Project kick-off: double-rod pneumatic cylinder

Our assembly-machine customers want one actuator that serves two stations in turn, pushing equally hard both ways. We will develop a double-acting cylinder with a rod end at each side, for 10,000 a year.

**Duty**
- Stroke 50 mm, +1/0.
- Payload 42 kg for both ends together, on the customer's own guide, level or upright. It may use at most half the theoretical force at 5 bar.
- Speed up to 800 mm/s.
- Each end must stop 3 J of moving energy against a 5 bar drive, with no chamber above 10 bar. Fitters must be able to adjust this from outside with a hand tool, and must not be able to take the adjuster out by mistake.
- Filtered air up to 10 bar; proof pressure 15 bar; -20 to 70 °C.
- Customers may add position sensing later without opening the cylinder.

**Interfaces**
- Both rod ends: M16 x 1.5 male thread on an end 32 mm long.
- Air: one G1/4 port (ISO 228-1) for each direction, both facing the same way and clean on arrival.
- Mounting by either end: four M6 screws on a 47 mm square, reaching 12 to 15 mm past the mounting face and tightened to 5 N m. The customer's plate has a 40 mm clearance hole round the rod.

**Room and mass**
- Cross-section within 70 x 70 mm, as delivered.
- At most 160 mm between the two mounting faces, and 340 mm from rod tip to rod tip.
- At most 1.7 kg.

Processes and suppliers are open.

## Design

**What the brief asks of the air and the metal**

The payload weighs 42 x 9.81 = 412 N, so the theoretical force at 5 bar must be 824 N both ways. At 10 bar the force doubles, and that loads the rod joint and the end fixings. The 3 J stop comes on top of the drive, which keeps pushing.

**Decisions**

1. **Bore 50, rod 20.** An M16 end needs a shoulder for its nut, so the rod is 20 mm.
   - A 40 bore leaves π/4 x (40² - 20²) = 942 mm², or 471 N at 5 bar: too weak.
   - A 63 bore is strong enough, but the screws' 47 mm square puts their centres 33.2 mm from the axis. With a 2.5 mm wall that barrel would be 34 mm in radius and leave no room for tie rods in line with the screws (decision 2).
   - A 50 bore gives 1649 mm²: 825 N at 5 bar and 1649 N at 10 bar.

2. **Four tie rods clamp two caps on a plain tube.** Caps screwed onto the barrel would stop at any angle, yet both ports must face one way. Tie rods let the caps be turned into line first. They also stand on the mounting square, so one threaded sleeve nut takes a tie rod at its inner end and the customer's screw at its outer end.
   - Sleeve nuts at 7 N m pull about 7 / (0.2 x 0.006) = 5.8 kN each. The four hold 23 kN against 1.6 kN of air force at 10 bar.
   - A mounting screw at 5 N m pulls 4.2 kN, less than its nut's 5.8 kN. At -20 °C only about 4.8 kN is left, so tightening trials must show that scatter in friction doesn't lift a nut.

3. **Die-cast A380 caps.** At 20,000 a year a die pays for the ribs, pockets and nut seats. Milling would start from a block of 62 x 62 x 48.5 mm, about 0.5 kg, for a cap of under 0.2 kg. The pair is estimated at 0.35 kg; in iron it would be about 0.93 kg, and the cylinder would pass 1.7 kg.
   - The die asks for drafted walls and even sections. Eight pockets surround the hub, and slots core out the thick metal near port and needle.
   - A slide forms the port face without draft, so a fitting's washer seals on it.
   - The castings are resin impregnated against leaks through pores.

4. **A short metal pilot centres each cap.** The spigot's root is turned to 49.96 mm for the 50 mm bore, in one clamping with the bush seat. Each cap holds a bought sintered bronze bush, 20 x 26 x 15. The bush middles are 139 mm apart, on both sides of the piston.

5. **The rod is two halves, with the piston clamped between them.** A one-piece rod would need snap rings or a thread to hold the piston on its ground surface. Here an M12 x 1.25 stud on one half passes through the piston's web into the other half.
   - A register, 12.98 in 13 mm, centres the halves on each other.
   - At 30 N m the stud is preloaded to 30 / (0.2 x 0.012) = 12.5 kN. Its 10.2 mm neck sees 153 MPa, and the preload far exceeds the 1.65 kN working force.
   - Both halves are C45, ground and hard chromed. An O-ring on each keeps air out of the joint.

6. **Trapped air stops the load; a thin pad takes the rest.** A rubber bumper that gives 1.5 mm would push back with 2000 N on average for 3 J, plus the drive. It would rebound and couldn't be adjusted.
   - Instead, a 28 mm nose on the piston enters a sealing ring 21 mm before the stop. Air is trapped on π/4 x (50² - 28²) = 1348 mm².
   - With a level load, the cushion must absorb 3 J and the drive's 825 N x 0.021 m = 17.3 J. That is 967 N on average, or 7.2 bar. From an open exhaust, air gets that far only after some 16 of the 21 mm, which is too late. So the host must throttle the exhaust, and the peak has to be worked out from that back pressure before release.
   - The air leaves past a needle that is set with a 2.5 mm key. The needle's collar is wider than its retainer's thread, so it can't be screwed out.
   - The sealing ring floats 0.5 mm. Returning air lifts it and passes six notches of 45 mm² in all, more than the 28 mm² of the port passage, so the ring doesn't throttle the return.
   - A TPU gasket on the spigot is both final bumper and barrel seal.

7. **Air passages for 800 mm/s.** The 6 mm passage carries the piston's flow at 0.8 x 1649 / 28.3 = 47 m/s, far below the speed of sound.

8. **A magnet under the wear ring.** Two bonded ferrite halves sit in the piston. The barrel is aluminium, so a switch outside can sense them.

**How the length adds up**

Each spigot with its gasket takes 8.5 mm, the piston 20.5 mm and the travel 50.5 mm: 88 mm of barrel. Two caps of 27.5 mm make 143 mm. At the end of its travel each rod's spanner flats and their run-out still stay 0.4 mm outside the wiping lip. If a longer barrel makes the stroke 51 mm, they reach the lip even before the gasket gives, so the flats must be shortened.

**Making**

- Barrel: drawn 6063 tube, sawn, faced, honed and hard anodised.
- Rod halves: turned, milled, ground and hard chromed.
- Piston: turned from 6061 bar.
- Piston seal and cushion rings: NBR, compression moulded.
- Rod seals and gaskets (TPU), wear ring (acetal) and dust plugs (LDPE): injection moulded.
- Needles and retainers: brass, turned and nickel plated.
- Tie rods: cold-drawn C45 wire, pointed on the header, threads rolled, zinc plated.
- Sleeve nuts and rod nuts: cold formed C10C, tapped and zinc plated.
- Bought: bushes, magnet halves, O-rings.

There are no cables. Hoses and valve belong to the host machine.

**Assembly and service**

1. Press the bush into each cap from inside; snap the rod seal in from outside.
2. Fit O-ring and retainer to each needle, press them in and stake the mouth.
3. Push in the cushion rings and button on the gaskets. A tongue fits one slot only, so the gasket's hole meets the bypass.
4. Fit magnet halves, seal and wear ring to the piston and an O-ring to each rod half, then screw the halves together through the piston with threadlocker.
5. Grease the piston, slide it into the barrel and slide the caps over the rods.
6. Pass the tie rods through, lay both port faces on a flat plate and tighten the sleeve nuts crosswise, with threadlocker.
7. Leak test, set the needles, add rod nuts and plugs, and pack the cylinder with its instructions.

The needles are set in place. A rod seal is changed with its cap off, because the rod locks it in.

**Check against the brief**

| Target | Verdict |
|---|---|
| Stroke 50 +1/0 | 50.5 mm at nominal sizes; not shown until the tolerances of barrel, piston, spigots and gaskets are added up, with 0.5 mm allowed either way |
| 42 kg at half force | met, 412 N of 825 N, before seal friction |
| 800 mm/s | to be tested |
| 3 J at each end, below 10 bar | level: missed from an open exhaust and not shown from a throttled one, 7.2 bar on average, peak to be worked out and then tested; upright: missed with 42 kg moving down, 10.2 bar on average |
| Adjustable, adjuster captive | met by size, 2.5 mm key and a 7.4 mm collar behind a 5 mm thread; the staked retainer's hold is to be tested |
| 10 bar working, 15 bar proof | to be tested; the barrel's hoop stress at proof is 1.5 x 25 / 2.5 = 15 MPa |
| -20 to 70 °C | to be tested, once the nut seats are changed (below) |
| Later sensing | to be tested with a switch |
| Rod ends, ports, mounting | met, M16 x 1.5 on 32 mm ends and G1/4 ports; the boss is 38 mm in the 40 mm hole, and screws may enter 15 mm even where a tie rod sits 1 mm off centre |
| Clean ports | met, both plugged |
| 70 x 70 mm | met, 62 x 63.2 mm with plugs |
| 160 and 340 mm | met, 143 and 307 mm |
| 1.7 kg | met by estimate, 1.45 kg |
| 10,000 a year | processes suit it; not costed |

**Limits and open points**

- Full load and top speed don't go together. With 3 J, 42 kg may enter the cushion at about 370 mm/s, and 8 kg at 800 mm/s. More needs shock absorbers on the host.
- Upright, 42 kg moving down adds 412 N x 0.021 m = 8.7 J to the cushion's work. It then averages 29 J / 0.021 m / 1348 mm² = 10.2 bar, so this case needs shock absorbers or a lower drive pressure. A longer nose can't cure that, as drive and weight alone need 1237 N / 1348 mm² = 0.92 MPa, or 9.2 bar. For the buyer: may a regulator hold the down stroke to 2.5 bar, so that air and weight together push 824 N and the cushion averages 7.2 bar, as when level?
- Aluminium grows more than the steel tie rods. At 70 °C I estimate 7.1 kN in each, so the 49 mm² nut seats see 145 MPa where A380 yields at about 160. Uneven tightening can use up that margin, so nuts and seats must be made wider before release.
- A mounting screw tightened to 10 N m pulls 8.3 kN and lifts its nut; then only threadlocker stops the nut from turning. The packed instructions must therefore state 5 N m.
- The rod can spin, and side loads wear the bushes, so the load needs its own guide.
- A rod nut run down to its shoulder comes within 10 mm of the boss, so the host must guard both ends. The instructions packed with each cylinder say: "Fingers can be crushed between rod nut and cap. Guard both rod ends before you connect the air."

The limit on the down stroke isn't part of the model that follows, whose release for upright use waits for the buyer's answer.

design.py (build123d, millimetres) builds the pieces and their assembly, and ends with product, the parts list, where each made piece names the folder of its shop programs. Its other words: bodies: what moves as one, the first standing still; joins: how the copies of a body hold; joints: a tree, each at 0 in the pose drawn; holds_by: the pair that keeps a setting, or hand, or load; loose: taken away before the rest moves; flexible: thin and springy; stops: copies that meet at the end of a range; order: each copy with the way it comes from, and how far; show: about six seconds of the product at work; stands: false if it is held, hung or bolted down; mounted: what a wall, door or bench holds; set: formed after fitting; comes_out: pulls right out; carries: the load of its use; yearly: how many are made in a year; spec: the ratings, loads, sizes and flows of such a product; drives: what moves each axis; tools: tool points with their payload.

FILE: design.py
"""Through-rod tie-rod air cylinder SCD 50 x 50, with an adjustable air cushion at each end."""
from math import atan2, degrees, pi, radians, tan

from build123d import *


# Main sizes and ratings
BORE, STROKE, CUSHION_L = 50, 50, 21  # the bore is honed, and H8 with Ra 0.4 once anodised
TRAVEL = STROKE + 0.5  # the middle of the stroke's tolerance of +1/0
BARREL_D, BARREL_L = 55, 38 + STROKE
BARREL_LEAD, BARREL_LEAD_L = 0.8, 1.5  # lead-in for the piston seal and the gaskets
RATED_BAR, MOST_BAR, PROOF_BAR, LOAD_RATIO, TOP_SPEED = 5, 10, 15, 0.5, 800
CUSHION_J = 3  # what a cushion stops, against the rated drive, without passing MOST_BAR
STUD_NM, SLEEVE_NM, MOUNTING_NM = 30, 7, 5  # tightening: the sleeve nuts stay seated under the host's screws
EDGE, LEAD_IN, KEY_PLAY = 0.3, 0.5, 0.06
ROD_RING_BORE, NEEDLE_RING_BORE = 17, 5
CORD, CORD_GROOVE_W, CORD_GROOVE_DEPTH = 1.5, 2, 1.2  # all O-rings, squeezed by a fifth

# End cap: z = 0 is the face on the barrel, +z runs out through the boss, the port looks along +y
CAP_W, CAP_T, CAP_CORNER, CAP_EDGE = 62, 27.5, 2.5, 0.7
SIDE_DRAFT, CORE_DRAFT, BOSS_DRAFT, TIE_HOLE_DRAFT, NUT_SEAT_DRAFT = 0.6, 2, 3, 3, 1.2
BOSS_D, BOSS_H, BOSS_EDGE = 38, 15, 1.5
BOSS_END = CAP_T + BOSS_H
HUB_D, RIM_INSIDE, LUG_D = 40, 57, 14.5
RIB_T, RIB_SUNK, RIBS = 1.6, 2.5, 8
POCKET_CORNER, POCKET_FILLET = 2, 1
POCKET_DEPTH, PORT_POCKET_DEPTH, NEEDLE_POCKET_DEPTH = 22, 4.5, 9.5
TIE_SQUARE = 47
TIE_HOLE_D, NUT_SEAT_D, NUT_SEAT_Z, MOUNT_DEPTH = 6.3, 10.8, 4.5, 16
SPIGOT_H, PILOT_L, PILOT_EDGE = 6, 3.5, 0.2
PILOT_D = BORE - 0.04  # f7: the spigot's root centres the cap in the barrel's H8 bore
NECK_D, NECK_UNDERCUT = 46, 0.4  # the spigot's dovetailed end, which holds the gasket
SAVER_X, SAVER_Y, SAVER_W, SAVER_L, SAVER_Z, SAVER_DRAFT = 0.3, 26.3, 2.2, 5, 8, 3  # cored slot between port and needle
RING_SEAT_D, RING_SEAT_Z = 36, 0.5
RING_LIP_D, RING_LIP_T, RING_LIP_LEAD = 33, 1.5, 0.8  # keeps the cushion ring in its seat
RECESS_D, RECESS_Z = 30, 18  # a gasket's thickness deeper than the nose reaches
BUSH_D, BUSH_L, BUSH_PRESS, LAND_D = 26, 15, 0.04, 23.5  # H7 seat for an ISO 2795 sintered bush
MOUTH_D, MOUTH_L = 25, 2
SEAL_SEAT_L, SNAP_D, SNAP_W = 8, 27, 2.5  # open seat for the rod seal, with a groove for its barb
SEAL_Z, SNAP_Z = BOSS_END - SEAL_SEAT_L, BOSS_END - MOUTH_L - SNAP_W / 2
RING_SEAT_W = SPIGOT_H + RING_SEAT_Z - RING_LIP_T
PORT_X, PORT_Z = -8.5, 14
PORT_D, PORT_PITCH, PORT_THREAD_L = 13.157, 1.337, 11  # G1/4 to ISO 228-1
PORT_DRILL, PORT_DEPTH, PORT_SINK_D = 11.8, 14, 14
PASSAGE_D, PASSAGE_Z, PASSAGE_DEPTH = 6, 11.5, 22  # from the port to the recess
NEEDLE_X, NEEDLE_Z = 8.5, 11
VALVE_D, VALVE_DEPTH, VALVE_LEAD, SEAT_D, SEAT_DEPTH = 7.5, 14, 0.25, 2.5, 20
BYPASS_D, BYPASS_Y = 2, 18.4  # from the chamber to the needle
SLOT_R, SLOT_W, SLOT_DRAFT = 20.5, 2.8, 3  # two curved slots core out the spigot under port and needle
KEY_SLOT, SHORT_SLOT = (78, 48, 10), (47, 6, 8)  # start and sweep in degrees, and depth
TONGUE_H, TONGUE_PLAY = 2, 0.2  # clocks the gasket: it enters the key slot alone, neither the short slot nor the bypass
PANEL_W, PANEL_L, PANEL_CORNER, PANEL_X, PANEL_PITCH, MARK_DEPTH = 4.5, 7, 0.5, -22, 14, 0.5
WEDGE_R, WEDGE_ANGLE, WEDGE_WIDE, WEDGE_NARROW = 7.5, 55, 2.2, 0.6

# Rod halves: z = 0 is the shoulder in the piston, +z runs to the tip
ROD_D, TIP_TO_TIP = 20, 207 + 2 * STROKE
ROD_GROUND_D = ROD_D - 0.07  # f7 once chromed
END_D, END_PITCH, END_L, END_CHAMFER = 16, 1.5, 32, 1.1  # M16 x 1.5 to ISO 261
END_RELIEF_D, RELIEF_L = 13.8, 3
SHOULDER_LEAD, SHOULDER_LEAD_L = 0.7, 2
FLATS_AF, FLATS_L, FLATS_RAMP, FLATS = 17, 6.5, 30, 4
CENTRE_D, CENTRE_PILOT_D, CENTRE_DEPTH = 5.3, 2.5, 5  # DIN 332 A2.5
ROD_RING_Z = 4
STUD_D, STUD_PITCH, STUD_THREAD_L, STUD_CHAMFER = 12, 1.25, 15, 1  # M12 x 1.25
STUD_RELIEF_D, STUD_SHANK_D = 10.2, 13.2
REGISTER_D, REGISTER_L, REGISTER_PLAY = 13, 7, 0.02  # H7/g6: the stud centres itself in the socket rod
SOCKET_DRILL, SOCKET_DEPTH, SOCKET_THREAD_L = 10.8, 31, 28

# Piston and its rings, about its middle
PISTON_D, PISTON_HOLE_D, WEB_L = 49.2, 13.5, 28
NOSE_D, NOSE_TIP_D, NOSE_TAPER_L = 28, 26, 2.5
PISTON_GROOVE_D, PISTON_GROOVE_W, PISTON_SEAL_Z = 40, 4.4, -6
PISTON_SEAL_W, PISTON_SEAL_WAIST, GREASE_R, GREASE_DEPTH = 3.8, 2.4, 0.5, 0.3
WEAR_D, WEAR_GROOVE_D, WEAR_W, WEAR_Z, WEAR_GAP = 49.7, 46.7, 10, 3.3, 1.5
MAGNET_D, MAGNET_BORE, MAGNET_W, GROOVE_PLAY = 46, 30, 5, 0.3
ROD_L = (TIP_TO_TIP - WEB_L) / 2
SHOULDER_Z = ROD_L - END_L
STUD_L = WEB_L + REGISTER_L + RELIEF_L + STUD_THREAD_L
REGISTER_Z, REGISTER_DEPTH = -WEB_L - REGISTER_L, REGISTER_L + 1

# Seals in the cap, drawn as moulded
SQUEEZE, LIP_T, LIP_RELIEF = 0.4, 1.1, 0.2
CUP_SQUEEZE, CUP_LIP_T, CUP_DEPTH = 0.3, 0.8, 2.8
WIPER_PROUD, WIPER_GROOVE_D, WIPER_GROOVE_DEPTH = 0.3, 23.5, 1
CUSHION_D, CUSHION_FLOAT, CUSHION_WALL, NOTCH_W, NOTCH_DEPTH = 35, 0.5, 1.4, 5, 1.5
CUSHION_H = RING_SEAT_W - CUSHION_FLOAT
CUSHION_LIP_H = 7.5  # from the seat's floor to the sealing edge
GASKET_T, GASKET_BORE, GASKET_HOLE_D = 2.5, 34, 3
BEAD_W, BEAD_CREST_W, BULGE_ROOM = 2.4, 0.8, 1.2
BEAD_Z = -PILOT_L - BEAD_W / 2
CHANNELS, CHANNEL_W, CHANNEL_DEPTH = 6, 5, 1

# The piston leaves TRAVEL between the gaskets, and its nose meets the lip CUSHION_L before the stop
STOP_H = SPIGOT_H + GASKET_T
PISTON_W = BARREL_L - 2 * STOP_H - TRAVEL
NOSE_ENTRY = NOSE_TAPER_L * (1 - 2 * SQUEEZE / (NOSE_D - NOSE_TIP_D))
NOSE_L = CUSHION_L + NOSE_ENTRY + STOP_H + RING_SEAT_Z - CUSHION_LIP_H

# Cushion needle and retainer: z = 0 is their top
RETAINER_D, RETAINER_SUNK, NEEDLE_KEY, NEEDLE_SINK_D = 9, 1, 2.5, 3.4
STAKE_D, STAKE_DEPTH, STAKE_BORE = 10, 0.4, 8.4
RETAINER_L, RETAINER_PRESS = 6, 0.03  # the nickel adds 0.01 to the press
NEEDLE_D, NEEDLE_PITCH, NEEDLE_RELIEF_D, NEEDLE_RELIEF_L = 5, 0.5, 4.2, 1.1  # M5 x 0.5
NEEDLE_KEY_DEPTH, NEEDLE_PILOT_DEPTH = 2.5, 3
COLLAR_D, COLLAR_L, STEM_D, CONE_TIP_D, CONE_L = 7.4, 3.6, 3.5, 1.5, 2.4
TURNS_TO_SHUT, TURNS_TO_OPEN = 2, 1
COLLAR_Z = -RETAINER_L - TURNS_TO_OPEN * NEEDLE_PITCH
NEEDLE_L = VALVE_DEPTH - RETAINER_SUNK - TURNS_TO_SHUT * NEEDLE_PITCH + CONE_L / 2

# Tie rods, nuts and plugs
TIE_D, TIE_PITCH, TIE_WIRE_D, TIE_THREAD_L = 6, 1, 5.3, 8  # M6, rolled on cold-drawn wire, 6g once plated; so short that each nut is left 6 or more
TIE_L = BARREL_L + 2 * (CAP_T - MOUNT_DEPTH)
SLEEVE_D, SLEEVE_L, SLEEVE_EDGE, SLEEVE_KEY, SLEEVE_KEY_DEPTH = 10.5, 21, 0.2, 6, 4  # socket for an ISO 2936 key
NUT_AF, NUT_T, NUT_FACE_D, NUT_CHAMFER = 23, 8, 22, 30
NUT_CORNER_D, NUT_SINK_D = 26.2, 17.3
PLUG_FLANGE_D, PLUG_WALL, PLUG_BORE, PLUG_EDGE = 15.5, 1.2, 8.5, 0.5
PLUG_L, PLUG_RIBS, PLUG_RIB_W, PLUG_RIB_H, PLUG_BITE = 7, 6, 1, 1.6, 0.25

ROD_TURN = 25
NUT_GAPS, NUT_TURNS = (7.5, 0.5), (18, -18)


def slope(angle):
    return tan(radians(angle))


def section(*points):
    """A half section through (radius, z) points, to revolve about z."""
    with BuildSketch(Plane.XZ) as half:
        with BuildLine():
            Polyline(*points, close=True)
        make_face()
    return half.sketch


def band(inner_d, outer_d, z, width):
    """The half section of a plain ring or groove whose middle is at z."""
    low, high = z - width / 2, z + width / 2
    return section((inner_d / 2, low), (outer_d / 2, low), (outer_d / 2, high), (inner_d / 2, high))


def both_ways(points):
    """(radius, z) points, followed by their mirror image in z = 0."""
    return [*points, *((r, -z) for r, z in reversed(points) if z)]


def port_face(x, z, sunk=0):
    """A plane on the cap's port face, looking out of it."""
    return Plane(origin=(x, CAP_W / 2 - sunk, z), x_dir=(1, 0, 0), z_dir=(0, 1, 0))


def cap_pocket(outline):
    """One drafted pocket of the cap's outer face; those over port and needle are shallow."""
    middle = outline.center()
    depth = POCKET_DEPTH
    if middle.Y > abs(middle.X):
        depth = PORT_POCKET_DEPTH if middle.X * PORT_X > 0 else NEEDLE_POCKET_DEPTH
    with BuildPart() as pocket:
        extrude(outline, amount=depth, dir=(0, 0, -1))
        draft(pocket.faces().filter_by(Plane.XY, reverse=True), Plane.XY.offset(CAP_T), -CORE_DRAFT)
        fillet(pocket.faces().sort_by(Axis.Z)[0].edges(), POCKET_FILLET)
    return pocket.part


def cap_body():
    """What the die gives the cap: block, boss, ribbed pockets, nut seats and marks."""
    with BuildPart() as body:
        # The port face has no draft: a slide forms it, and the fitting's washer seals on it
        with BuildSketch():
            Rectangle(CAP_W, CAP_W)
        extrude(amount=CAP_T)
        draft(body.faces().filter_by(Plane.XY, reverse=True).sort_by(Axis.Y)[:-1], Plane.XY, SIDE_DRAFT)
        fillet(body.edges().group_by(Axis.Z)[1], CAP_CORNER)

        # Sunk field inside the rim, with the hub standing in it
        with BuildSketch(Plane.XY.offset(CAP_T)) as field:
            Rectangle(RIM_INSIDE, RIM_INSIDE)
            with GridLocations(TIE_SQUARE, TIE_SQUARE, 2, 2):
                Circle(LUG_D / 2, mode=Mode.SUBTRACT)
            fillet(field.vertices(), POCKET_CORNER)
        extrude(amount=-RIB_SUNK, mode=Mode.SUBTRACT)
        walls = body.faces().filter_by_position(Axis.Z, CAP_T - RIB_SUNK, CAP_T).filter_by(Plane.XY, reverse=True)
        draft(walls, Plane.XY.offset(CAP_T), CORE_DRAFT)
        fillet(body.faces().sort_by(Axis.Z)[-1].outer_wire().edges(), CAP_EDGE)
        revolve(section((0, CAP_T - RIB_SUNK), (HUB_D / 2 + RIB_SUNK * slope(CORE_DRAFT), CAP_T - RIB_SUNK), (HUB_D / 2, CAP_T),
                        (BOSS_D / 2, CAP_T), (BOSS_D / 2 - BOSS_H * slope(BOSS_DRAFT), BOSS_END), (0, BOSS_END)), Axis.Z)
        fillet(body.faces().sort_by(Axis.Z)[-1].edges(), BOSS_EDGE)

        # Pockets between the ribs
        with BuildSketch(Plane.XY.offset(CAP_T), mode=Mode.PRIVATE) as cells:
            add(field.sketch_local)
            Circle(HUB_D / 2, mode=Mode.SUBTRACT)
            with PolarLocations(CAP_W / 2, RIBS):
                Rectangle(CAP_W / 2, RIB_T, mode=Mode.SUBTRACT)
            flanks = [edge for edge in cells.edges().filter_by(GeomType.LINE) if edge.distance_to((0, 0, 0)) < HUB_D / 2 + RIB_T]
            fillet([corner for edge in flanks for corner in edge.vertices()], POCKET_CORNER)
        add([cap_pocket(cell) for cell in cells.sketch.faces()], mode=Mode.SUBTRACT)

        # Cored seats for the sleeve nuts, and holes for the tie rods
        seat_depth, standing = CAP_T - NUT_SEAT_Z, (Align.CENTER, Align.CENTER, Align.MIN)
        with GridLocations(TIE_SQUARE, TIE_SQUARE, 2, 2):
            Cone(TIE_HOLE_D / 2 + NUT_SEAT_Z * slope(TIE_HOLE_DRAFT), TIE_HOLE_D / 2, NUT_SEAT_Z, align=standing, mode=Mode.SUBTRACT)
            with Locations((0, 0, NUT_SEAT_Z)):
                Cone(NUT_SEAT_D / 2, NUT_SEAT_D / 2 + seat_depth * slope(NUT_SEAT_DRAFT), seat_depth, align=standing, mode=Mode.SUBTRACT)

        # Two blank marking panels, and the wedge that tells which way the needle shuts
        with BuildSketch(port_face(PANEL_X, CAP_T / 2)):
            with GridLocations(0, PANEL_PITCH, 1, 2):
                RectangleRounded(PANEL_W, PANEL_L, PANEL_CORNER)
        with BuildSketch(port_face(NEEDLE_X, NEEDLE_Z)):
            with BuildLine():
                widths = (WEDGE_WIDE, (WEDGE_WIDE + WEDGE_NARROW) / 2, WEDGE_NARROW)
                inner = CenterArc((0, 0), WEDGE_R, 0, -WEDGE_ANGLE)
                outer = ThreePointArc(*(Vector(WEDGE_R + w, 0).rotate(Axis.Z, -k * WEDGE_ANGLE / 2) for k, w in enumerate(widths)))
                Line(inner @ 0, outer @ 0)
                Line(inner @ 1, outer @ 1)
            make_face()
        extrude(amount=MARK_DEPTH, dir=(0, -1, 0), mode=Mode.SUBTRACT)
    return body.part


def metal_saver():
    """Cores out the thick place between port and needle, from under the barrel's end and outside its seal."""
    with BuildPart() as slot:
        with BuildSketch():
            with Locations((SAVER_X, SAVER_Y)):
                SlotOverall(SAVER_L, SAVER_W)
        extrude(amount=SAVER_Z, taper=SAVER_DRAFT)
    return slot.part


def spigot_slot(start, sweep, depth, width=SLOT_W):
    """A curved, drafted slot in the spigot's end, or the tongue that sits in it."""
    with BuildPart() as slot:
        with BuildSketch(Plane.XY.offset(-SPIGOT_H)):
            with BuildLine(mode=Mode.PRIVATE):
                middle = CenterArc((0, 0), SLOT_R, start, sweep)
            SlotArc(middle, width)
        extrude(amount=depth)
        draft(slot.faces().filter_by(Plane.XY, reverse=True), Plane.XY.offset(-SPIGOT_H), SLOT_DRAFT)
    return slot.part


def spigot_outline():
    """From the spigot's end over the gasket's neck and the pilot to the barrel's face."""
    neck, crest, pilot = NECK_D / 2, NECK_D / 2 + NECK_UNDERCUT, PILOT_D / 2
    return [(crest - LEAD_IN, -SPIGOT_H), (crest, LEAD_IN - SPIGOT_H), (neck, -PILOT_L - LEAD_IN), (neck, -PILOT_L),
            (pilot - PILOT_EDGE, -PILOT_L), (pilot, PILOT_EDGE - PILOT_L), (pilot, 0)]


def cap_bore():
    """From the spigot's end to the land behind the bush: the cushion ring's lip, recess and bush seat."""
    lip, recess, bush = RING_LIP_D / 2, RECESS_D / 2, BUSH_D / 2
    return [(lip + RING_LIP_LEAD, -SPIGOT_H), (lip, RING_LIP_LEAD - SPIGOT_H), (lip, RING_SEAT_Z), (recess, RING_SEAT_Z), (recess, RECESS_Z),
            (bush + LEAD_IN, RECESS_Z), (bush, RECESS_Z + 2 * LEAD_IN), (bush, RECESS_Z + BUSH_L),
            (LAND_D / 2, RECESS_Z + BUSH_L), (LAND_D / 2, BOSS_END)]


def machined_cap():
    """The cap before its needle valve is staked in."""
    with BuildPart() as cap:
        add(cap_body())
        revolve(section((0, -SPIGOT_H), *spigot_outline(), (0, 0)), Axis.Z)
        add([metal_saver(), spigot_slot(*KEY_SLOT), spigot_slot(*SHORT_SLOT)], mode=Mode.SUBTRACT)

        # Rod bore, with the seats of cushion ring and rod seal
        revolve(section((0, -SPIGOT_H), *cap_bore(), (0, BOSS_END)), Axis.Z, mode=Mode.SUBTRACT)
        revolve(band(0, RING_SEAT_D, RING_SEAT_Z - RING_SEAT_W / 2, RING_SEAT_W), Axis.Z, mode=Mode.SUBTRACT)
        revolve(band(0, SNAP_D, SNAP_Z, SNAP_W), Axis.Z, mode=Mode.SUBTRACT)
        with Locations((0, 0, BOSS_END)):
            CounterSinkHole(MOUTH_D / 2, MOUTH_D / 2 + LEAD_IN, SEAL_SEAT_L, 90)

        # Port, and its passage to the recess
        with Locations(port_face(PORT_X, PORT_Z)):
            CounterSinkHole(PORT_D / 2, PORT_SINK_D / 2, PORT_THREAD_L, 90)
            Hole(PORT_DRILL / 2, PORT_DEPTH)
        with Locations(port_face(PORT_X, PASSAGE_Z)):
            Hole(PASSAGE_D / 2, PASSAGE_DEPTH)

        # Needle valve: retainer seat, O-ring bore and valve seat
        with Locations(port_face(NEEDLE_X, NEEDLE_Z)):
            CounterSinkHole(RETAINER_D / 2, RETAINER_D / 2 + EDGE, RETAINER_SUNK + RETAINER_L, 90)
            Hole(VALVE_D / 2, VALVE_DEPTH)
            Hole(SEAT_D / 2, SEAT_DEPTH)
        with Locations(port_face(NEEDLE_X, NEEDLE_Z, RETAINER_SUNK + RETAINER_L)):
            CounterSinkHole(VALVE_D / 2, VALVE_D / 2 + VALVE_LEAD, CORD, 60)

        # Bypass
        with BuildSketch(Plane.XY.offset(-SPIGOT_H)):
            with Locations((NEEDLE_X, BYPASS_Y)):
                Circle(BYPASS_D / 2)
        extrude(amount=SPIGOT_H + NEEDLE_Z, mode=Mode.SUBTRACT)
    return cap.part


def make_end_cap():
    """A ring punch sinks the mouth of the valve's bore and closes it over the retainer."""
    with BuildPart() as cap:
        add(machined_cap())
        with BuildSketch(port_face(NEEDLE_X, NEEDLE_Z, RETAINER_SUNK)):
            Circle(STAKE_D / 2)
        extrude(amount=RETAINER_SUNK - STAKE_DEPTH)
        with Locations(port_face(NEEDLE_X, NEEDLE_Z)):
            CounterBoreHole(STAKE_BORE / 2, STAKE_D / 2, STAKE_DEPTH, RETAINER_L)
    return cap.part


def make_barrel():
    end = BARREL_L / 2
    with BuildPart() as barrel:
        revolve(section(*both_ways([(BORE / 2, end - BARREL_LEAD_L), (BORE / 2 + BARREL_LEAD, end), (BARREL_D / 2, end)])), Axis.Z)
    return barrel.part


def rod_outline(d=ROD_GROUND_D):
    """A rod half of diameter d, from its tip to its shoulder in the piston."""
    return [(END_D / 2 - END_CHAMFER, ROD_L), (END_D / 2, ROD_L - END_CHAMFER), (END_D / 2, SHOULDER_Z),
            (ROD_GROUND_D / 2 - SHOULDER_LEAD, SHOULDER_Z),
            (d / 2, SHOULDER_Z - SHOULDER_LEAD_L * (1 + (d - ROD_GROUND_D) / 2 / SHOULDER_LEAD)),
            (d / 2, LEAD_IN + (d - ROD_GROUND_D) / 2), (ROD_GROUND_D / 2 - LEAD_IN, 0)]


def spanner_flat():
    """What one flat takes off the rod; it runs out in a ramp, which lifts the seal's lips onto the round."""
    flat, end = FLATS_AF / 2, SHOULDER_Z - FLATS_L
    with BuildPart() as cut:
        extrude(section((flat, SHOULDER_Z), (flat, end), (ROD_D / 2, end - (ROD_D / 2 - flat) / slope(FLATS_RAMP)), (ROD_D / 2, SHOULDER_Z)),
                amount=flat, both=True)
    return cut.part


def rod_half():
    """What both halves share: threaded end, relief, spanner flats, centre hole and O-ring groove."""
    flat = spanner_flat()
    with BuildPart() as rod:
        revolve(section((0, ROD_L), *rod_outline(), (0, 0)), Axis.Z)
        revolve(band(END_RELIEF_D, ROD_D, SHOULDER_Z + RELIEF_L / 2, RELIEF_L), Axis.Z, mode=Mode.SUBTRACT)
        revolve(band(ROD_D - 2 * CORD_GROOVE_DEPTH, ROD_D, ROD_RING_Z, CORD_GROOVE_W), Axis.Z, mode=Mode.SUBTRACT)
        with PolarLocations(0, FLATS):
            add(flat, mode=Mode.SUBTRACT)
        with Locations((0, 0, ROD_L)):
            CounterSinkHole(CENTRE_PILOT_D / 2, CENTRE_D / 2, CENTRE_DEPTH, 60)
    return rod.part


def stud_outline():
    return [(STUD_D / 2 - STUD_CHAMFER, -STUD_L), (STUD_D / 2, STUD_CHAMFER - STUD_L), (STUD_D / 2, REGISTER_Z),
            (STUD_SHANK_D / 2, REGISTER_Z + STUD_CHAMFER), (STUD_SHANK_D / 2, 0)]


def make_stud_rod():
    with BuildPart() as rod:
        add(rod_half())
        revolve(section((0, -STUD_L), *stud_outline(), (0, 0)), Axis.Z)
        revolve(band(STUD_RELIEF_D, ROD_D, STUD_THREAD_L + RELIEF_L / 2 - STUD_L, RELIEF_L), Axis.Z, mode=Mode.SUBTRACT)
        revolve(band(REGISTER_D - REGISTER_PLAY, ROD_D, REGISTER_Z + REGISTER_DEPTH / 2, REGISTER_DEPTH), Axis.Z, mode=Mode.SUBTRACT)
    return rod.part


def make_socket_rod():
    with BuildPart() as rod:
        add(rod_half())
        with Locations(Plane.YX):
            CounterSinkHole(REGISTER_D / 2, REGISTER_D / 2 + LEAD_IN, REGISTER_DEPTH, 90)
            Hole(STUD_D / 2, SOCKET_THREAD_L)
            Hole(SOCKET_DRILL / 2, SOCKET_DEPTH)
    return rod.part


def piston_outside():
    """From the tip of a cushion nose to the rim."""
    face, tip = PISTON_W / 2, PISTON_W / 2 + NOSE_L
    return [(NOSE_TIP_D / 2, tip), (NOSE_D / 2, tip - NOSE_TAPER_L), (NOSE_D / 2, face), (PISTON_D / 2 - EDGE, face), (PISTON_D / 2, face - EDGE)]


def piston_inside():
    """From the tip of a nose through the rod's H8 pilot to the web."""
    tip, web = PISTON_W / 2 + NOSE_L, WEB_L / 2
    return [(ROD_D / 2 + LEAD_IN, tip), (ROD_D / 2, tip - 3 * LEAD_IN), (ROD_D / 2, web), (PISTON_HOLE_D / 2 + EDGE, web), (PISTON_HOLE_D / 2, web - EDGE)]


def piston_grooves():
    """Root diameter, middle and width of the grooves for seal, wear ring and magnet."""
    return [(PISTON_GROOVE_D, PISTON_SEAL_Z, PISTON_GROOVE_W), (WEAR_GROOVE_D, WEAR_Z, WEAR_W + GROOVE_PLAY),
            (MAGNET_BORE - GROOVE_PLAY, WEAR_Z, MAGNET_W + GROOVE_PLAY)]


def make_piston():
    with BuildPart() as piston:
        revolve(section(*both_ways([*reversed(piston_inside()), *piston_outside()])), Axis.Z)
        for root_d, z, width in piston_grooves():
            revolve(band(root_d, BORE, z, width), Axis.Z, mode=Mode.SUBTRACT)
    return piston.part


def make_piston_seal():
    """Waisted, so that it springs; two beads on the bore hold grease between them."""
    root, crown, side = PISTON_GROOVE_D / 2 - SQUEEZE, BORE / 2 + SQUEEZE, PISTON_SEAL_W / 2
    with BuildPart() as seal:
        with BuildSketch(Plane.XZ):
            with Locations(((root + crown) / 2, 0)):
                RectangleRounded(crown - root, PISTON_SEAL_W, side / 2)
                with GridLocations(0, PISTON_SEAL_WAIST + PISTON_SEAL_W, 1, 2):
                    Circle(side, mode=Mode.SUBTRACT)
            with Locations((crown + GREASE_R - GREASE_DEPTH, 0)):
                Circle(GREASE_R, mode=Mode.SUBTRACT)
        revolve(axis=Axis.Z)
    return seal.part


def make_wear_ring():
    lean = WEAR_W / 2 * slope(SIDE_DRAFT)
    with BuildPart() as ring:
        revolve(section(*both_ways([(WEAR_GROOVE_D / 2 + lean, WEAR_W / 2), (WEAR_D / 2 - lean, WEAR_W / 2), (WEAR_D / 2, 0)]),
                        (WEAR_GROOVE_D / 2, 0)), Axis.Z)
        with Locations((0, WEAR_D / 2)):
            Box(WEAR_GAP, WEAR_W, WEAR_W, mode=Mode.SUBTRACT)
    return ring.part


def make_magnet_half():
    with BuildPart() as magnet:
        revolve(band(MAGNET_BORE, MAGNET_D, 0, MAGNET_W), Axis.Z, 180)
    return magnet.part


def make_bush():
    """Its bore is sold oversize and closes to H7 in the seat; it is drawn as closed."""
    with BuildPart() as bush:
        revolve(band(ROD_D, BUSH_D + BUSH_PRESS, BUSH_L / 2, BUSH_L), Axis.Z)
        chamfer(bush.edges().filter_by(GeomType.CIRCLE), EDGE)
    return bush.part


def make_rod_seal():
    """A U-cup with a wiping lip. It is pushed straight in until its barb snaps into the groove, where the rod then locks it."""
    rod, wall, barb = ROD_D / 2, MOUTH_D / 2, SNAP_D / 2
    inner, outer, wiper, groove = rod - CUP_SQUEEZE, wall + CUP_SQUEEZE, rod - LIP_RELIEF, WIPER_GROOVE_D / 2
    face, back, tip = SEAL_SEAT_L, SEAL_SEAT_L - MOUTH_L, SEAL_SEAT_L + WIPER_PROUD
    floor = face - WIPER_GROOVE_DEPTH
    with BuildPart() as seal:
        revolve(section((inner, EDGE + LEAD_IN), (rod, EDGE), (wall, EDGE), (outer, EDGE + LEAD_IN), (wall, CUP_DEPTH),
                        (wall, back - SNAP_W), (barb, back - LEAD_IN), (barb, back), (wall, back), (wall, face),
                        (groove, face), (groove - LIP_RELIEF, floor), (rod + CUP_LIP_T, floor), (wiper + CUP_LIP_T, tip), (wiper, tip),
                        (rod + LIP_RELIEF, back), (rod + LIP_RELIEF, CUP_DEPTH)), Axis.Z)
        revolve(section((inner + CUP_LIP_T, EDGE), (outer - CUP_LIP_T, EDGE), (wall - CUP_LIP_T, CUP_DEPTH),
                        (rod + LIP_RELIEF + CUP_LIP_T, CUP_DEPTH)), Axis.Z, mode=Mode.SUBTRACT)
    return seal.part


def make_cushion_ring():
    """Its back shuts on the seat's floor and its lip on the nose; incoming air lifts it against the cap's lip and passes through the notches."""
    outer, lip, hollow = CUSHION_D / 2, NOSE_D / 2 - SQUEEZE, CUSHION_D / 2 - CUSHION_WALL
    root, lip_end = NOTCH_DEPTH - CUSHION_H, -CUSHION_LIP_H - LEAD_IN
    with BuildPart() as ring:
        revolve(section((RECESS_D / 2 - EDGE, 0), (outer - LEAD_IN, 0), (outer, -2 * LEAD_IN), (outer, -CUSHION_H), (hollow, -CUSHION_H),
                        (hollow, root), (hollow - LIP_T / 2, root), (lip + LIP_T, lip_end), (lip + EDGE, lip_end), (lip, -CUSHION_LIP_H)), Axis.Z)
        with BuildSketch(Plane.XY.offset(-CUSHION_H)):
            with PolarLocations(outer, CHANNELS):
                Rectangle(2 * (CUSHION_WALL + EDGE), NOTCH_W)
        extrude(amount=NOTCH_DEPTH, mode=Mode.SUBTRACT)
    return ring.part


def make_cushion_gasket():
    face, sleeve = -STOP_H, BORE / 2
    with BuildPart() as gasket:
        revolve(section((GASKET_BORE / 2, face), (sleeve - BULGE_ROOM, face),
                        (sleeve - EDGE, BEAD_Z - BEAD_W / 2), (sleeve + SQUEEZE, BEAD_Z - BEAD_CREST_W / 2),
                        (sleeve + SQUEEZE, BEAD_Z + BEAD_CREST_W / 2), (sleeve - LIP_RELIEF, -PILOT_L), (GASKET_BORE / 2, -PILOT_L)), Axis.Z)
        revolve(section((0, -SPIGOT_H), *spigot_outline(), (0, 0)), Axis.Z, mode=Mode.SUBTRACT)
        chamfer(gasket.faces().sort_by(Axis.Z)[-1].inner_wires()[0].edges(), EDGE)

        # Channels let air under the resting piston; one of them leads to the bypass
        with BuildSketch(Plane.XY.offset(face)):
            with PolarLocations(BORE / 2, CHANNELS, degrees(atan2(BYPASS_Y, NEEDLE_X))):
                Rectangle(BORE / 2, CHANNEL_W)
        extrude(amount=CHANNEL_DEPTH, mode=Mode.SUBTRACT)
        with Locations((NEEDLE_X, BYPASS_Y, face)):
            Hole(GASKET_HOLE_D / 2, GASKET_T)
        add(spigot_slot(*KEY_SLOT[:2], TONGUE_H, SLOT_W - TONGUE_PLAY))
    return gasket.part


def make_cushion_needle():
    under = COLLAR_Z - COLLAR_L
    with BuildPart() as needle:
        revolve(section((0, 0), (NEEDLE_D / 2 - EDGE, 0), (NEEDLE_D / 2, -EDGE), (NEEDLE_D / 2, COLLAR_Z), (COLLAR_D / 2, COLLAR_Z),
                        (COLLAR_D / 2, under), (STEM_D / 2, under), (STEM_D / 2, CONE_L - NEEDLE_L), (CONE_TIP_D / 2, -NEEDLE_L),
                        (0, -NEEDLE_L)), Axis.Z)
        revolve(band(NEEDLE_RELIEF_D, VALVE_D, COLLAR_Z + NEEDLE_RELIEF_L / 2, NEEDLE_RELIEF_L), Axis.Z, mode=Mode.SUBTRACT)
        revolve(band(VALVE_D - 2 * CORD_GROOVE_DEPTH, VALVE_D, COLLAR_Z - COLLAR_L / 2, CORD_GROOVE_W), Axis.Z, mode=Mode.SUBTRACT)
        with BuildSketch():
            RegularPolygon((NEEDLE_KEY + KEY_PLAY) / 2, 6, major_radius=False)
        extrude(amount=-NEEDLE_KEY_DEPTH, mode=Mode.SUBTRACT)
        CounterSinkHole(NEEDLE_KEY / 2, NEEDLE_SINK_D / 2, NEEDLE_PILOT_DEPTH, 90)
    return needle.part


def make_needle_retainer():
    with BuildPart() as retainer:
        revolve(band(NEEDLE_D, RETAINER_D + RETAINER_PRESS, -RETAINER_L / 2, RETAINER_L), Axis.Z)
        chamfer(retainer.faces().sort_by(Axis.Z)[0].outer_wire().edges(), EDGE)
    return retainer.part


def o_ring(bore):
    with BuildPart() as ring:
        Torus((bore + CORD) / 2, CORD / 2)
    return ring.part


def make_rod_o_ring():
    return o_ring(ROD_RING_BORE)


def make_needle_o_ring():
    return o_ring(NEEDLE_RING_BORE)


def make_tie_rod():
    end = TIE_L / 2
    with BuildPart() as rod:
        revolve(section(*both_ways([(0, end), (TIE_D / 2 - LEAD_IN, end), (TIE_D / 2, end - LEAD_IN), (TIE_D / 2, end - TIE_THREAD_L),
                                    (TIE_WIRE_D / 2, end - TIE_THREAD_L)])), Axis.Z)
    return rod.part


def make_sleeve_nut():
    """Tapped right through: the tie rod takes its inner end, a mounting screw its outer end."""
    with BuildPart() as nut:
        with BuildSketch():
            Circle(SLEEVE_D / 2)
        extrude(amount=SLEEVE_L)
        chamfer(nut.edges().filter_by(GeomType.CIRCLE), SLEEVE_EDGE)
        with BuildSketch(Plane.XY.offset(SLEEVE_L)):
            RegularPolygon((SLEEVE_KEY + KEY_PLAY) / 2, 6, major_radius=False)
        extrude(amount=-SLEEVE_KEY_DEPTH, mode=Mode.SUBTRACT)
        Hole(TIE_D / 2)
    return nut.part


def make_rod_nut():
    """A jam nut: it locks against the clevis or tool that the user screws on."""
    drop = (NUT_AF - NUT_FACE_D / 2) * slope(NUT_CHAMFER)
    with BuildPart() as nut:
        with BuildSketch():
            RegularPolygon(NUT_AF / 2, 6, major_radius=False)
            Circle(NUT_CORNER_D / 2, mode=Mode.INTERSECT)
        extrude(amount=NUT_T)
        revolve(section((NUT_FACE_D / 2, 0), (NUT_AF, 0), (NUT_AF, drop)), Axis.Z, mode=Mode.SUBTRACT)
        revolve(section((NUT_FACE_D / 2, NUT_T), (NUT_AF, NUT_T), (NUT_AF, NUT_T - drop)), Axis.Z, mode=Mode.SUBTRACT)
        with Locations(Plane.YX, Plane.XY.offset(NUT_T)):
            CounterSinkHole(END_D / 2, NUT_SINK_D / 2, NUT_T, 90)
    return nut.part


def make_dust_plug():
    """A hollow push-in plug; the crests of the port's thread bite into its soft ribs."""
    bore, shank, lean = PLUG_BORE / 2, PLUG_BORE / 2 + PLUG_WALL, PLUG_L * slope(CORE_DRAFT)
    with BuildPart() as plug:
        revolve(section((0, -PLUG_L), (shank - lean, -PLUG_L), (shank, 0), (PLUG_FLANGE_D / 2, 0), (PLUG_FLANGE_D / 2, PLUG_WALL),
                        (0, PLUG_WALL)), Axis.Z)
        # The port's thread is drawn at its major diameter, so the ribs stand clear of it here
        with BuildSketch():
            with PolarLocations(PORT_DRILL / 2 + PLUG_BITE - PLUG_RIB_H / 2, PLUG_RIBS, 180 / PLUG_RIBS):
                SlotOverall(PLUG_RIB_H, PLUG_RIB_W)
        extrude(amount=PLUG_WALL - PLUG_L, taper=SIDE_DRAFT)
        revolve(section((0, PLUG_WALL), (bore, PLUG_WALL), (bore - lean, PLUG_WALL - PLUG_L), (0, PLUG_WALL - PLUG_L)), Axis.Z, mode=Mode.SUBTRACT)
        fillet(plug.edges(Select.LAST).filter_by(GeomType.CIRCLE), PLUG_EDGE)
        fillet(plug.faces().sort_by(Axis.Z)[-1].outer_wire().edges(), PLUG_EDGE)
    return plug.part


# Places: end 1 lies toward +x, end 2 toward -x
AXIS_Z = CAP_W / 2
WAYS = (1, -1)


def on_axis(way, distance=0):
    """On the centre line, z pointing out of that end and y up."""
    return Plane(origin=(way * distance, 0, AXIS_Z), x_dir=(0, way, 0), z_dir=(way, 0, 0)).location

CAPS = [on_axis(way, BARREL_L / 2) for way in WAYS]
PORTS = [cap * port_face(PORT_X, PORT_Z).location for cap in CAPS]
NEEDLES = [cap * port_face(NEEDLE_X, NEEDLE_Z, RETAINER_SUNK).location for cap in CAPS]
CORNERS = GridLocations(TIE_SQUARE, TIE_SQUARE, 2, 2).locations
PISTON = on_axis(1) * Rot(Z=ROD_TURN)
RODS = [on_axis(way, WEB_L / 2) * Rot(Z=way * ROD_TURN) for way in WAYS]
NUTS = [rod * Pos(Z=SHOULDER_Z + gap) * Rot(Z=turn) for rod, gap, turn in zip(RODS, NUT_GAPS, NUT_TURNS)]

if __name__ == "__main__":
    end_cap, bush, rod_seal = make_end_cap(), make_bush(), make_rod_seal()
    cushion_ring, cushion_gasket = make_cushion_ring(), make_cushion_gasket()
    needle, retainer, needle_o_ring = make_cushion_needle(), make_needle_retainer(), make_needle_o_ring()
    tie_rod, sleeve_nut, dust_plug = make_tie_rod(), make_sleeve_nut(), make_dust_plug()
    magnet_half, rod_o_ring, rod_nut = make_magnet_half(), make_rod_o_ring(), make_rod_nut()
    assembly = Compound(children=[
        *[cap * end_cap for cap in CAPS],  # End cap
        on_axis(1) * make_barrel(),  # Barrel-1
        *[cap * Pos(Z=RECESS_Z) * bush for cap in CAPS],  # Bush
        *[cap * Pos(Z=SEAL_Z) * rod_seal for cap in CAPS],  # Rod seal
        *[cap * Pos(Z=RING_SEAT_Z) * cushion_ring for cap in CAPS],  # Cushion ring
        *[cap * cushion_gasket for cap in CAPS],  # Cushion gasket
        *[place * retainer for place in NEEDLES],  # Needle retainer
        *[place * needle for place in NEEDLES],  # Cushion needle
        *[place * Pos(Z=COLLAR_Z - COLLAR_L / 2) * needle_o_ring for place in NEEDLES],  # Needle O-ring
        *[on_axis(1) * corner * tie_rod for corner in CORNERS],  # Tie rod
        *[cap * corner * Pos(Z=NUT_SEAT_Z) * sleeve_nut for cap in CAPS for corner in CORNERS],  # Sleeve nut
        *[port * dust_plug for port in PORTS],  # Dust plug
        PISTON * make_piston(),  # Piston-1
        PISTON * Pos(Z=PISTON_SEAL_Z) * make_piston_seal(),  # Piston seal-1
        PISTON * Pos(Z=WEAR_Z) * make_wear_ring(),  # Wear ring-1
        *[PISTON * Pos(Z=WEAR_Z) * Rot(Z=turn) * magnet_half for turn in (0, 180)],  # Magnet half
        RODS[0] * make_stud_rod(),  # Stud rod-1
        RODS[1] * make_socket_rod(),  # Socket rod-1
        *[rod * Pos(Z=ROD_RING_Z) * rod_o_ring for rod in RODS],  # Rod O-ring
        *[place * rod_nut for place in NUTS],  # Rod nut
    ])

NEWTONS_A_BAR = pi / 4 * (BORE**2 - ROD_D**2) / 10
RATED_N, PEAK_N = round(RATED_BAR * NEWTONS_A_BAR), round(MOST_BAR * NEWTONS_A_BAR)
ENDS = list(enumerate(WAYS, 1))
HALVES = ("Stud rod-1", "Socket rod-1")
UP = [0, 0, 1]
ACROSS = Plane(PISTON).y_dir


def point(place, x=0, y=0, z=0):
    return list((place * Pos(x, y, z)).position)


def thread(male, d, pitch, start, end):
    return {"male": male, "d": d, "pitch": pitch, "from": [0, 0, start], "to": [0, 0, end]}


def along(way, travel, *copies):
    """A step of assembly along the centre line."""
    return {"put": list(copies), "from": [way, 0, 0], "travel": travel}


def cap_groups(n, way):
    return [
        {"group": f"valve {n}", "steps": [
            {"put": [f"Cushion needle-{n}"]},
            {"put": [f"Needle O-ring-{n}"], "from": [0, 0, -1], "travel": 10},
            {"put": [f"Needle retainer-{n}"], "from": UP, "travel": 10}]},
        {"group": f"cap {n}", "steps": [
            {"put": [f"End cap-{n}"]},
            along(-way, 45, f"Bush-{n}"),
            along(way, 15, f"Rod seal-{n}"),
            {"put": [f"@valve {n}"], "from": UP, "travel": 20},
            along(-way, 15, f"Cushion ring-{n}"),
            along(-way, 15, f"Cushion gasket-{n}")]}]


product = {
    "name": "Double-rod pneumatic cylinder SCD 50 x 50",
    "yearly": 10000,
    "pieces": {
        "End cap": {"folder": "end_cap", "material": "aluminium A380", "finish": "#282b33 paint", "set": True,
                    "threads": [{"male": False, "d": PORT_D, "pitch": PORT_PITCH, "from": [PORT_X, CAP_W / 2, PORT_Z],
                                 "to": [PORT_X, CAP_W / 2 - PORT_THREAD_L, PORT_Z]}]},
        "Barrel": {"folder": "barrel", "material": "aluminium 6063-T6", "finish": "#e4e4e1 anodised aluminium"},
        "Stud rod": {"folder": "stud_rod", "material": "steel C45", "finish": "chrome",
                     "threads": [thread(True, END_D, END_PITCH, ROD_L, SHOULDER_Z + RELIEF_L),
                                 thread(True, STUD_D, STUD_PITCH, -STUD_L, STUD_THREAD_L - STUD_L)]},
        "Socket rod": {"folder": "socket_rod", "material": "steel C45", "finish": "chrome",
                       "threads": [thread(True, END_D, END_PITCH, ROD_L, SHOULDER_Z + RELIEF_L),
                                   thread(False, STUD_D, STUD_PITCH, 0, SOCKET_THREAD_L)]},
        "Piston": {"folder": "piston", "material": "aluminium 6061-T6", "finish": "aluminium"},
        "Piston seal": {"folder": "piston_seal", "material": "rubber NBR", "finish": "black rubber"},
        "Wear ring": {"folder": "wear_ring", "material": "acetal (POM)", "finish": "white plastic", "flexible": True},
        "Rod seal": {"folder": "rod_seal", "material": "TPU", "finish": "black rubber"},
        "Cushion ring": {"folder": "cushion_ring", "material": "rubber NBR", "finish": "black rubber"},
        "Cushion gasket": {"folder": "cushion_gasket", "material": "TPU", "finish": "#d8c690 plastic"},
        "Cushion needle": {"folder": "cushion_needle", "material": "brass C360", "finish": "nickel",
                           "threads": [thread(True, NEEDLE_D, NEEDLE_PITCH, 0, COLLAR_Z + NEEDLE_RELIEF_L)]},
        "Needle retainer": {"folder": "needle_retainer", "material": "brass C360", "finish": "nickel",
                            "threads": [thread(False, NEEDLE_D, NEEDLE_PITCH, 0, -RETAINER_L)]},
        "Tie rod": {"folder": "tie_rod", "material": "steel C45", "finish": "zinc steel",
                    "threads": [thread(True, TIE_D, TIE_PITCH, way * TIE_L / 2, way * (TIE_L / 2 - TIE_THREAD_L)) for way in WAYS]},
        "Sleeve nut": {"folder": "sleeve_nut", "material": "cold-heading steel C10C", "finish": "zinc steel",
                       "threads": [thread(False, TIE_D, TIE_PITCH, 0, SLEEVE_L - SLEEVE_KEY_DEPTH)]},
        "Rod nut": {"folder": "rod_nut", "material": "cold-heading steel C10C", "finish": "zinc steel",
                    "threads": [thread(False, END_D, END_PITCH, 0, NUT_T)]},
        "Dust plug": {"folder": "dust_plug", "material": "LDPE", "finish": "#1c45dc plastic"},
        "Bush": {"bought": "oil-filled sintered bronze bush ISO 2795, 20 x 26 x 15", "material": "sintered bronze", "finish": "bronze", "grams": 21},
        "Magnet half": {"bought": "plastic-bonded ferrite magnet, half ring 46 x 30 x 5", "material": "ferrite",
                        "finish": "#4a3c36 plastic", "grams": 9},
        "Rod O-ring": {"bought": f"ORING {ROD_RING_BORE}x{CORD}", "material": "rubber NBR"},
        "Needle O-ring": {"bought": f"ORING {NEEDLE_RING_BORE}x{CORD}", "material": "rubber NBR"},
    },
    "bodies": {
        "body": ["Barrel-1", "End cap-1", "End cap-2"],
        "piston rings": ["Piston seal-1", "Wear ring-1"],
        "rod": ["Piston-1", "Magnet half-1", "Magnet half-2", "Stud rod-1", "Socket rod-1", "Rod O-ring-1", "Rod O-ring-2"],
        **{f"nut {n}": [f"Rod nut-{n}"] for n, _ in ENDS},
        **{f"needle {n}": [f"Cushion needle-{n}", f"Needle O-ring-{n}"] for n, _ in ENDS},
        **{f"plug {n}": [f"Dust plug-{n}"] for n, _ in ENDS},
    },
    # The four tie rods clamp caps and barrel; seals, rings and magnets are shut in their grooves
    "joins": [
        *[[f"{piece}-{n}", f"End cap-{n}", "press"] for piece in ("Bush", "Needle retainer") for n, _ in ENDS],
        *[[f"End cap-{n}", f"Needle retainer-{n}", "stake"] for n, _ in ENDS],
        ["Stud rod-1", "Socket rod-1", "glue"],  # threadlocker on the stud
        # Medium threadlocker on the tie rods, so that undoing a mounting screw leaves its sleeve nut tight
        *[[f"Sleeve nut-{nut}", f"Tie rod-{rod}", "glue"] for nut, rod in enumerate((1, 2, 3, 4, 3, 4, 1, 2), 1)],
    ],
    "joints": [
        # Rod, piston and rings are one link that air slides and nothing keys; its free spin is listed apart, inside the rings
        {"name": "stroke", "type": "slide", "on": "body", "moves": "piston rings", "at": [0, 0, AXIS_Z], "axis": [1, 0, 0],
         "range": [-TRAVEL / 2, TRAVEL / 2]},
        {"name": "rod spin", "type": "hinge", "on": "piston rings", "moves": "rod", "at": [0, 0, AXIS_Z], "axis": [1, 0, 0],
         "holds_by": ["Piston seal-1", "Piston-1"]},
        *[{"name": f"cushion {n}", "type": "screw", "on": "body", "moves": f"needle {n}", "at": point(place), "axis": UP,
           "pitch": NEEDLE_PITCH, "range": [-360 * TURNS_TO_SHUT, 360 * TURNS_TO_OPEN], "holds_by": [f"Needle O-ring-{n}", f"End cap-{n}"]}
          for n, place in enumerate(NEEDLES, 1)],
        # The jam nuts run free, from the shoulder to off the tip, until they are locked against a tool
        *[{"name": f"jam nut {n}", "type": "screw", "on": "rod", "moves": f"nut {n}", "at": point(place), "axis": [way, 0, 0], "pitch": END_PITCH,
           "range": [-360 * gap / END_PITCH, 360 * (END_L - gap) / END_PITCH], "comes_out": True}
          for (n, way), place, gap in zip(ENDS, NUTS, NUT_GAPS)],
        *[{"name": f"unplug {n}", "type": "slide", "on": "body", "moves": f"plug {n}", "at": point(port), "axis": UP,
           "range": [0, 3 * PLUG_L], "loose": True} for n, port in enumerate(PORTS, 1)],
    ],
    "stops": [
        *[{"joint": "stroke", "at": way * TRAVEL / 2, "between": ["Piston-1", f"Cushion gasket-{n}"]} for n, way in ENDS],
        *[{"joint": f"cushion {n}", "at": -360 * TURNS_TO_SHUT, "between": [f"Cushion needle-{n}", f"End cap-{n}"]} for n, _ in ENDS],
        *[{"joint": f"cushion {n}", "at": 360 * TURNS_TO_OPEN, "between": [f"Cushion needle-{n}", f"Needle retainer-{n}"]} for n, _ in ENDS],
        *[{"joint": f"jam nut {n}", "at": -360 * gap / END_PITCH, "between": [f"Rod nut-{n}", half]} for (n, _), gap, half in zip(ENDS, NUT_GAPS, HALVES)],
    ],
    # Supply: filtered air of 1.5 to 10 bar, from the host's 5/2 valve to the two ports; nothing is electric
    # Load and speed share CUSHION_J: the full payload enters a cushion at 370 mm/s, 8 kg at top speed; more takes the host's shock absorbers
    "drives": [{"joint": "stroke", "by": ["Barrel-1", "Piston seal-1"], "rated": RATED_N, "peak": PEAK_N, "speed": TOP_SPEED, "brake": False}],
    # The payload is for both ends together, pushed along a guide of its own; each end is listed with all of it
    "tools": [{"on": copy, "at": point(rod, z=ROD_L), "payload_kg": round(LOAD_RATIO * RATED_N / 9.81)}
              for copy, rod in zip(HALVES, RODS)],
    # O-rings and piston seal are stretched on over cones, and the wear ring is sprung open; all are listed as straight moves
    # The caps go on over the greased rod ends, and lie with their port faces on one flat plate while the sleeve nuts are tightened crosswise
    "order": [
        *[group for n, way in ENDS for group in cap_groups(n, way)],
        {"group": "stud rod", "steps": [{"put": ["Stud rod-1"]}, along(-1, 65, "Rod O-ring-1")]},
        {"group": "socket rod", "steps": [{"put": ["Socket rod-1"]}, along(1, 10, "Rod O-ring-2")]},
        {"group": "piston", "steps": [
            {"put": ["Piston-1"]},
            {"put": ["Magnet half-1"], "from": list(ACROSS), "travel": 30},
            {"put": ["Magnet half-2"], "from": list(-ACROSS), "travel": 30},
            along(-1, 40, "Piston seal-1"),
            along(1, 45, "Wear ring-1"),
            along(1, 85, "@stud rod"),
            along(-1, 35, "@socket rod")]},
        {"put": ["Barrel-1"]},
        along(1, 200, "@piston"),
        *[along(way, 125, f"@cap {n}") for n, way in ENDS],
        along(1, 135, *(f"Tie rod-{k}" for k in range(1, 5))),
        along(1, 30, *(f"Sleeve nut-{k}" for k in range(1, 5))),
        along(-1, 30, *(f"Sleeve nut-{k}" for k in range(5, 9))),
        *[along(way, 40, f"Rod nut-{n}") for n, way in ENDS],
        {"put": ["Dust plug-1", "Dust plug-2"], "from": UP, "travel": 15},
    ],
    "show": [
        {"move": {f"unplug {n}": 3 * PLUG_L for n, _ in ENDS}, "seconds": 0.6},
        {"move": {f"cushion {n}": -360 for n, _ in ENDS}, "seconds": 0.8},
        *[step for way in WAYS * 2 for step in (
            {"move": {"stroke": way * (TRAVEL / 2 - CUSHION_L)}, "seconds": 0.3, "steady": True},
            {"move": {"stroke": way * TRAVEL / 2}, "seconds": 0.7})],
        {"move": {"stroke": 0, "rod spin": 90}, "seconds": 0.8},
    ],
    "carries": [{"on": ["Stud rod-1"], "newtons": PEAK_N, "way": [1, 0, 0]}],
    # In use four screws in the sleeve nuts draw one cap against the host; only that cap is listed
    "stands": False,
    "mounted": ["End cap-2"],
    "spec": {
        "size": [TIP_TO_TIP, CAP_W, CAP_W + PLUG_WALL],
        "grams": 1450,
        "mates": [["End cap-1", "G1/4"], ["End cap-2", "G1/4"], ["Stud rod-1", "M16x1.5"], ["Socket rod-1", "M16x1.5"],
                  *[[f"Sleeve nut-{k}", "M6"] for k in range(1, 9)]],
        "work": [{"drive": "stroke", "by": "fluid", "out": "stroke", "travel": STROKE, "newtons": LOAD_RATIO * RATED_N, "rated": RATED_N}],
        "loads": [{"in": "Barrel-1", "bar": PROOF_BAR}, {"joint": "stroke", "newtons": PEAK_N}],
        "cushion_joules": CUSHION_J,
        "tightening_newton_metres": {"stud": STUD_NM, "sleeve nuts": SLEEVE_NM, "mounting screws": MOUNTING_NM},
        "flows": [
            # From each port to its chamber
            *[{"of": "air", "bar": MOST_BAR, "in": point(port, z=-PORT_THREAD_L), "out": point(cap, NEEDLE_X, BYPASS_Y, -2 * SPIGOT_H)}
              for port, cap in zip(PORTS, CAPS)],
            # With the nose in its ring, the chamber vents past the needle alone
            *[{"of": "air", "bar": MOST_BAR, "in": point(cap, NEEDLE_X, BYPASS_Y, -2 * SPIGOT_H), "out": point(port, z=-PORT_THREAD_L),
               "open": {"stroke": way * (TRAVEL / 2 - CUSHION_L + NOSE_ENTRY), f"cushion {n}": 360 * TURNS_TO_OPEN},
               "shut": {"stroke": way * (TRAVEL / 2 - CUSHION_L + NOSE_ENTRY), f"cushion {n}": -360 * TURNS_TO_SHUT}}
              for (n, way), port, cap in zip(ENDS, PORTS, CAPS)],
        ],
    },
}
